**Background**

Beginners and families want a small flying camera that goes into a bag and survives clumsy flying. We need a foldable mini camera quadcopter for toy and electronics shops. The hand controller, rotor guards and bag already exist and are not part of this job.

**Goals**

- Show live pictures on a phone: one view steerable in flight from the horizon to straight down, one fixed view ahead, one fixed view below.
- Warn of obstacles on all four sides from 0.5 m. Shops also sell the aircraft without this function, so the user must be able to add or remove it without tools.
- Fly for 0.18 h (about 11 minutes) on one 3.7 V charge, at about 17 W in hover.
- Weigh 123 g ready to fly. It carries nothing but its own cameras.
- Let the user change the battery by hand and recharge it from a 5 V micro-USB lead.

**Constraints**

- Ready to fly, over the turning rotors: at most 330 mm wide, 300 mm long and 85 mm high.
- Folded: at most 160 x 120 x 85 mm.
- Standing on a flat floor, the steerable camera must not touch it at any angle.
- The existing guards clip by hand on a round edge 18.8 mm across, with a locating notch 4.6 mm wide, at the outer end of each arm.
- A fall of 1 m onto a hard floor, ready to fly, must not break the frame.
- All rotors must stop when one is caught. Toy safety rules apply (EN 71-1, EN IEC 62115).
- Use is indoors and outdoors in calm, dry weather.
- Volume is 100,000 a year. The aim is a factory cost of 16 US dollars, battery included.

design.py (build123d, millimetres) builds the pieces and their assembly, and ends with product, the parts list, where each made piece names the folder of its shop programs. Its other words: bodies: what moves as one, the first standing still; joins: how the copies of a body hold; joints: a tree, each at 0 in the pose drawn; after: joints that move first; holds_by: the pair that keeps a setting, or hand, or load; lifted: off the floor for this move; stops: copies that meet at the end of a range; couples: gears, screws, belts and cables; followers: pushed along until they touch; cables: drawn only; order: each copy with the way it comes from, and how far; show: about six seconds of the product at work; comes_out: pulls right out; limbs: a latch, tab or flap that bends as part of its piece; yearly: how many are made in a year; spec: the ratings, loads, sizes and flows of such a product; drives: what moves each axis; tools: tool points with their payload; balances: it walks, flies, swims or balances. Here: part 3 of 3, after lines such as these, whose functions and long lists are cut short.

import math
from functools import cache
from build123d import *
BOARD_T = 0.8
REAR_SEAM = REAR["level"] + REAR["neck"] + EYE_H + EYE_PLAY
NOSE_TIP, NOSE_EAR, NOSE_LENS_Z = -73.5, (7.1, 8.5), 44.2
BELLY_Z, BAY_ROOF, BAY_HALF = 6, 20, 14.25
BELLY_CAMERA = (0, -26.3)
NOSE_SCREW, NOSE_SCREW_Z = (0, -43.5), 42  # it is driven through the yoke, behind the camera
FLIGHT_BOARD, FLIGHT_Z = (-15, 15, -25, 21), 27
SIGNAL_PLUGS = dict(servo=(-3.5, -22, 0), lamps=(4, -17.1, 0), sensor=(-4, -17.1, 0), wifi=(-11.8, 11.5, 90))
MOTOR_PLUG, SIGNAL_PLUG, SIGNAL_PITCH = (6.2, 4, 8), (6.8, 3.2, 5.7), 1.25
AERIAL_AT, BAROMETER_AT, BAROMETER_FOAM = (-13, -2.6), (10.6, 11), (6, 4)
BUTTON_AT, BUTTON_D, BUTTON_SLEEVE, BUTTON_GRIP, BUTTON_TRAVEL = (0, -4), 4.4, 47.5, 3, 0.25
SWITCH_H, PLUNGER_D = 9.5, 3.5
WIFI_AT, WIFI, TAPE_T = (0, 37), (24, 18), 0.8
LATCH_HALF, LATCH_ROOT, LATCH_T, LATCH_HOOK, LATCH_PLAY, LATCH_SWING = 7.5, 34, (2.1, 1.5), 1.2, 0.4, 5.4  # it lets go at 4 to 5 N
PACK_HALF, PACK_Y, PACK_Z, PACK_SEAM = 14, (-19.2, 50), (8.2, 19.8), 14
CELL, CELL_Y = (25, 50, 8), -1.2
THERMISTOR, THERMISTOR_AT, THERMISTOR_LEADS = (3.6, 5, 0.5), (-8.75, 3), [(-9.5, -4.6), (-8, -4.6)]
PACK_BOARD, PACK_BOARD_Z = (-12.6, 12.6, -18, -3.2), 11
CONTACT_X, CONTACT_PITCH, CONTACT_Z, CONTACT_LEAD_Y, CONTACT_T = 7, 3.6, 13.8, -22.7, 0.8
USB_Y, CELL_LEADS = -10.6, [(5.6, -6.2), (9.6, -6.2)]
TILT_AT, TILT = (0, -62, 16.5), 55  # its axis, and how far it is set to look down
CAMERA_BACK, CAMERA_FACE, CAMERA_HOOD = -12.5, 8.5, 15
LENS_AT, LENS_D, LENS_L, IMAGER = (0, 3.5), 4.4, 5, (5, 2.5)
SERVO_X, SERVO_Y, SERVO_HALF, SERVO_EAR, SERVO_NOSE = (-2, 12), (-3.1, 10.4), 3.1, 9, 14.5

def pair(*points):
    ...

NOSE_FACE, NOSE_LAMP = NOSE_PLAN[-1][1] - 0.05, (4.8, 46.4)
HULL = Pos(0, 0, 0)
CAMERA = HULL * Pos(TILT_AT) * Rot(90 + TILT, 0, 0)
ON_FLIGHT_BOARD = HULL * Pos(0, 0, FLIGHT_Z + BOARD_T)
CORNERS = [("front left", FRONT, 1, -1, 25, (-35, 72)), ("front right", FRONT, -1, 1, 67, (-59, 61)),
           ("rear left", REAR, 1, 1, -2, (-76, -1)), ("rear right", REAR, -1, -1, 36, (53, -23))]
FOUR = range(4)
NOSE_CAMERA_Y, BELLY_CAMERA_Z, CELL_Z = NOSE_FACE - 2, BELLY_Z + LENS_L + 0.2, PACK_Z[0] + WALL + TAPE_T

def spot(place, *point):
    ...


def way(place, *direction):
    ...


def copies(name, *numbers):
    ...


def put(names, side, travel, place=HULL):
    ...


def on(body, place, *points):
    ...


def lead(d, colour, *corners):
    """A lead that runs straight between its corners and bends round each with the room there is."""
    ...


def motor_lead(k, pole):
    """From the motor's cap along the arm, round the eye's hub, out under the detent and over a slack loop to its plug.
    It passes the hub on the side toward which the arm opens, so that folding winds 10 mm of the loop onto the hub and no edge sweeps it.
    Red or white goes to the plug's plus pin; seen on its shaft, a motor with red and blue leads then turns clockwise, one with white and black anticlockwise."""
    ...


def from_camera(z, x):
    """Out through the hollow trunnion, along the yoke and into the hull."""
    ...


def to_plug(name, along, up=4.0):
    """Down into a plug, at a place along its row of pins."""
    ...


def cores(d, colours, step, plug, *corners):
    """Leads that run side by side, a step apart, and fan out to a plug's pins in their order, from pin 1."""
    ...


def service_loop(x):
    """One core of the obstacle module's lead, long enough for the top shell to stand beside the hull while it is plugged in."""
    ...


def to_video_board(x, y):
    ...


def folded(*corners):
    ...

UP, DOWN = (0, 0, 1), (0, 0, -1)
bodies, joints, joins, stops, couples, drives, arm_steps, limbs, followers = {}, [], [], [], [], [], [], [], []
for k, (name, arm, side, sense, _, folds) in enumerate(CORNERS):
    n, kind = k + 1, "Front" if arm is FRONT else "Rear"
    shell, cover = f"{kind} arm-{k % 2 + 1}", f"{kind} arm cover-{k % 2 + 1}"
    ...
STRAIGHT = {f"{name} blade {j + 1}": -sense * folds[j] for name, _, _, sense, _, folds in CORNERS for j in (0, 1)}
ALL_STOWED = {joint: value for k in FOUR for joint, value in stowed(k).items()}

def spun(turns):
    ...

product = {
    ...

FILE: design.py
    "bodies": {
        "hull": ["Lower body-1"],
        **bodies,
        "camera": ["Camera front-1", "Camera back-1", "Servo case-1", "Camera module-1", *copies("Camera screw", 1, 2)],
        "battery": ["Battery tray-1", "Battery lid-1", "Cell-1", "Foam tape-2", "Battery board-1", "Battery socket-1", "Thermistor-1"],
        "plunger": ["Switch plunger-1", "Power button-1"],
    },
    "joins": [
        *joins,
        ["Tilt coupling-1", "Servo output-1", "press"],  # a push fit: the spline carries the torque, and the cheek's rib keeps it on
        ["Camera module-1", "Camera front-1", "glue"], ["Camera module-2", "Nose piece-1", "glue"], ["Camera module-3", "Belly cover-1", "glue"],
        *[[lamp, "Nose piece-1", "glue"] for lamp in copies("Nose lamp", 1, 2)],
        ["Sensor dome-1", "Sensor top-1", "glue"], ["Sensor socket-1", "Top shell-1", "glue"],
        ["Sensor base-1", "Top shell-1", "press"],  # the module is plugged on and off by hand; its pegs and its four pins hold it
        *[[part, "Sensor board-1", "solder"] for part in ("Sensor header-1", "Infrared receiver-1", *copies("Infrared emitter", 1, 2, 3, 4))],
        ["Power button-1", "Switch plunger-1", "press"], ["Thermistor-1", "Cell-1", "glue"],
        *[[part, "Flight board-1", "solder"] for part in ("Switch body-1", *copies("Motor plug", 1, 2, 3, 4), *copies("Signal plug", 1, 2, 3, 4))],
        ["Barometer foam-1", "Flight board-1", "glue"], ["Foam tape-1", "Lower body-1", "glue"], ["Video board-1", "Foam tape-1", "glue"],
        ["Foam tape-2", "Battery tray-1", "glue"], ["Cell-1", "Foam tape-2", "glue"], ["Battery socket-1", "Battery board-1", "solder"],
        ["Battery lid-1", "Battery tray-1", "glue"],  # solvent cement on the rim
    ],
    "joints": [
        *joints,
        {"name": "camera tilt", "type": "hinge", "on": "hull", "moves": "camera", "at": spot(HULL, *TILT_AT), "axis": [1, 0, 0], "range": [-TILT, 90 - TILT]},
        {"name": "battery", "type": "slide", "on": "hull", "moves": "battery", "at": spot(HULL, 0, PACK_Y[1], PACK_SEAM), "axis": way(HULL, 0, 1, 0), "range": [0, 72],
         "comes_out": True, "after": {"battery latch": LATCH_SWING}, "holds_by": ["Belly cover-1", "Battery tray-1"], "lifted": True},
        {"name": "power", "type": "slide", "on": "hull", "moves": "plunger", "at": spot(ON_FLIGHT_BOARD, *BUTTON_AT, SWITCH_H), "axis": way(HULL, *DOWN), "range": [0, BUTTON_TRAVEL],
         "holds_by": ["Switch body-1", "Switch plunger-1"]},
    ],
    "followers": followers,
    "limbs": [*limbs, {"name": "battery latch", "of": "Belly cover-1", "box": [[-LATCH_HALF - 0.4, LATCH_ROOT, BELLY_Z - 1], [LATCH_HALF + 0.4, 56, 10]],
               "at": [0, LATCH_ROOT, BELLY_Z + LATCH_T[0] / 2], "axis": [-1, 0, 0], "range": [0, LATCH_SWING]}],
    "stops": [*stops, {"joint": "battery", "at": 0, "between": ["Battery lid-1", "Lower body-1"]},
              {"joint": "power", "at": BUTTON_TRAVEL, "between": ["Switch plunger-1", "Switch body-1"]}],
    "couples": couples,
    "drives": [*drives, {"joint": "camera tilt", "by": ["Servo output-1", "Servo case-1"], "rated": 0.005, "peak": 0.015, "speed": 45}],
    # It carries nothing but its own cameras
    "tools": [{"on": "Camera front-1", "at": spot(CAMERA, *LENS_AT, CAMERA_FACE + 4), "payload_kg": 0}],
    "balances": True,
    # Rails:
    #   3.7 V, 4.5 A in hover, 8.3 A at full power and 12.3 A for the moment that a rotor is caught: cell, protection that trips at 15 A and resets,
    #     a 20 A fuse behind it, 15 A blade contacts, two 20 AWG leads, flight board
    #   3.7 V switched, 0.6 A: power latch on the flight board, for the video board, the servo, the obstacle module and the lamps
    #   3.0 V, 50 mA: regulator on the flight board, for controller, radio, inertial sensor and barometer
    # Each rotor motor (1.3 A in hover, 1.9 A at full power, 6 A stalled): a low-side transistor with a flywheel diode and a shunt, its keyed 9 A plug, two leads through the arm's root.
    # The controller reads the four shunts, ramps the motors up under 3 A each, and stops all four when one takes over half its stalled current, at the voltage it then has, for 0.3 s.
    # Comparators on the shunts, with the same limit and delay, cut the motors' common supply without firmware, through a 20 A transistor of their own, and keep it off until the power is switched off.
    # Tilt servo: supply and pulse from the servo plug, through the right trunnion. Lamps: the lamp plug, with the red leads on pins 1 and 3 (a resistor each) and the black ones on 2 and 4 (a transistor).
    # Obstacle module: supply and a serial line from the sensor plug, through socket and header. Cameras: flat leads to the video board.
    # The controller stops the motors by their transistors, whose gates are pulled low when it is off; there are no brakes or encoders.
    "cables": [
        *[motor_lead(k, pole) for k in FOUR for pole in (1, -1)],
        *[lead(1.3, colour, *on("hull", HULL, (CONTACT_X + s * CONTACT_PITCH / 2, CONTACT_LEAD_Y, CONTACT_Z + 2), (CONTACT_X + s * CONTACT_PITCH / 2, CONTACT_LEAD_Y, FLIGHT_Z))) for s, colour in ((1, "red"), (-1, "black"))],
        *[lead(1.2, colour, *on("battery", HULL, (x, CELL_Y, 16), (x, y, 16), (x, y, PACK_BOARD_Z + BOARD_T))) for (x, y), colour in zip(CELL_LEADS, ("red", "black"))],
        lead(0.6, "orange", *on("camera", CAMERA, (-IMAGER[0] / 2, LENS_AT[1], 6), (-6, LENS_AT[1], 6), (-14, 0.4, 0.4)), *from_camera(TILT_AT[2] + 0.45, -3.5), *on("hull", HULL, (-3.5, -26, TILT_AT[2] + 0.45)), *to_video_board(-3.5, -26)),
        *cores(0.45, ("brown", "red", "yellow"), (0.35, 0, 0.4), "servo", *on("camera", CAMERA, (SERVO_X[0], LENS_AT[1], 1.5), (-6, LENS_AT[1], 1.5), (-14, -0.4, -0.4)), *from_camera(TILT_AT[2] - 0.7, -5.5),
               *on("hull", HULL, (-5.5, -27.8, TILT_AT[2] - 0.7), (-5.5, -27.8, 37.5))),
        lead(0.6, "orange", *on("hull", HULL, (0, NOSE_CAMERA_Y + IMAGER[1], NOSE_LENS_Z), (0, -66, NOSE_LENS_Z), (4, -52, 42), (4, -40, 38), (1.6, -28, 35), (1.6, -28, REAR_SEAM + TAPE_T + 1.5)), *to_video_board(1.6, 0)[1:]),
        lead(0.6, "orange", *on("hull", HULL, (-0.8, BELLY_CAMERA[1], BELLY_CAMERA_Z + IMAGER[1])), *to_video_board(-0.8, BELLY_CAMERA[1])),
        *[lead(0.5, colour, *on("hull", HULL, (x + 0.4 * s, NOSE_FACE + 1, z), (x + 0.4 * s, -50, z - 0.5), (x + 0.4 * s, -39, 42.5), (SIGNAL_PLUGS["lamps"][0] + x / 3.8 + 0.6 * s, -30, 40)), *to_plug("lamps", x / 3.8 + 0.6 * s, 6.5))
          for x, z in pair(NOSE_LAMP) for s, colour in ((1, "black"), (-1, "red"))],
        *[lead(0.5, colour, *service_loop(SIGNAL_PITCH * (k - 1.5))) for k, colour in enumerate(("red", "black", "white", "green"))],
        *[lead(0.3, "black", *on("battery", HULL, (x, THERMISTOR_AT[1] - THERMISTOR[1] / 2, CELL_Z + CELL[2] + 0.25), (x, y, CELL_Z + CELL[2] + 0.25), (x, y, PACK_BOARD_Z + BOARD_T))) for x, y in THERMISTOR_LEADS],
        *cores(0.5, ("red", "black", "white", "green"), (0.6, 0, 0), "wifi", *on("hull", HULL, (-8.5, WIFI_AT[1] - 2, REAR_SEAM + TAPE_T + 3.6), (-8.5, WIFI_AT[1] - 2, 36.3))),
        lead(0.5, "white", *on("hull", HULL, (*AERIAL_AT, FLIGHT_Z + BOARD_T), (*AERIAL_AT, 33), (AERIAL_AT[0] - 2, AERIAL_AT[1] + 26, 33))),  # quarter-wave aerial
    ],
    "order": [
        *arm_steps,
        {"group": "belly", "steps": [{"put": ["Belly cover-1"]}, put("Camera module-3", UP, 10)]},
        {"group": "flight board", "steps": [{"put": ["Flight board-1"]}, put(["Switch body-1", "Switch plunger-1"], UP, 5), put([*copies("Motor plug", 1, 2, 3, 4), *copies("Signal plug", 1, 2, 3, 4), "Barometer foam-1"], UP, 5),
                                            put("Power button-1", UP, 6)]},
        {"group": "nose", "steps": [{"put": ["Nose piece-1"]}, put(["Camera module-2", *copies("Nose lamp", 1, 2)], (0, 1, 0), 14)]},
        {"group": "top", "steps": [{"put": ["Top shell-1"]}, put("Sensor socket-1", DOWN, 32)]},
        {"group": "coupling", "steps": [{"put": ["Servo case-1", "Servo output-1"]}, put("Tilt coupling-1", (1, 0, 0), 6)]},
        {"group": "camera", "steps": [{"put": ["Camera front-1"]}, put("Camera module-1", DOWN, 16, CAMERA), put("@coupling", DOWN, 10, CAMERA), put("Camera back-1", DOWN, 10, CAMERA), put(copies("Camera screw", 1, 2), UP, 20, CAMERA)]},
        {"group": "gimbal", "steps": [{"put": ["Yoke bottom-1"]}, put("@camera", UP, 30), put("Yoke top-1", UP, 30), put(copies("Yoke screw", 1, 2, 3), DOWN, 10)]},
        {"group": "sensor board", "steps": [{"put": ["Sensor board-1"]}, put([*copies("Infrared emitter", 1, 2, 3, 4), "Infrared receiver-1"], UP, 5), put("Sensor header-1", DOWN, 5)]},
        {"group": "sensor lid", "steps": [{"put": ["Sensor top-1"]}, put("Sensor dome-1", UP, 4)]},
        {"group": "sensor", "steps": [{"put": ["Sensor base-1"]}, put("@sensor board", UP, 20), put("@sensor lid", UP, 12), put(copies("Sensor screw", 1, 2), DOWN, 20)]},
        {"group": "battery board", "steps": [{"put": ["Battery board-1"]}, put("Battery socket-1", UP, 5)]},
        {"group": "battery", "steps": [{"put": ["Battery tray-1"]}, put("Foam tape-2", UP, 10), put("Cell-1", UP, 10), put("@battery board", UP, 10), put("Thermistor-1", UP, 4), put("Battery lid-1", UP, 10)]},
        {"put": ["Lower body-1"]},
        # gimbal, belly and nose go on first, so that their leads are laid and plugged in while the hull is open
        put("Battery contacts-1", DOWN, 12), put("@gimbal", DOWN, 30), put(copies("Body screw", 6, 7), DOWN, 26), put("@belly", DOWN, 10), put(copies("Belly screw", 1, 2, 3, 4), DOWN, 8),
        put("@nose", UP, 8), put("Foam tape-1", UP, 25), put("Video board-1", UP, 25), put("@flight board", UP, 20), put(copies("Board screw", 1, 2), UP, 22),
        put(copies("Friction ring", 1, 2, 3, 4), UP, 12), *[put(f"@{name} arm", UP, 12) for name, *_ in CORNERS],
        put("@top", UP, 32), put(copies("Body screw", 1, 2, 3, 4), DOWN, 14), put("Body screw-5", DOWN, NOSE_SCREW_Z), put("@sensor", UP, 8), put("@battery", (0, 1, 0), 75),
    ],
    "show": [
        {"move": STRAIGHT | spun(0), "seconds": 0.7},
        {"move": spun(4) | {"camera tilt": -TILT}, "light": True, "seconds": 1.4, "steady": True},
        {"move": spun(8) | {"camera tilt": 90 - TILT}, "seconds": 1.4, "steady": True},
        {"move": ALL_STOWED | spun(9) | {"camera tilt": 0}, "seconds": 0.8},
        {"move": folded(2, 3), "seconds": 0.9},
        {"move": folded(0, 1), "seconds": 0.9},
    ],
    "spec": {"grams": 123, "volts": 3.7, "watts": 17, "run_hours": 0.18},
}
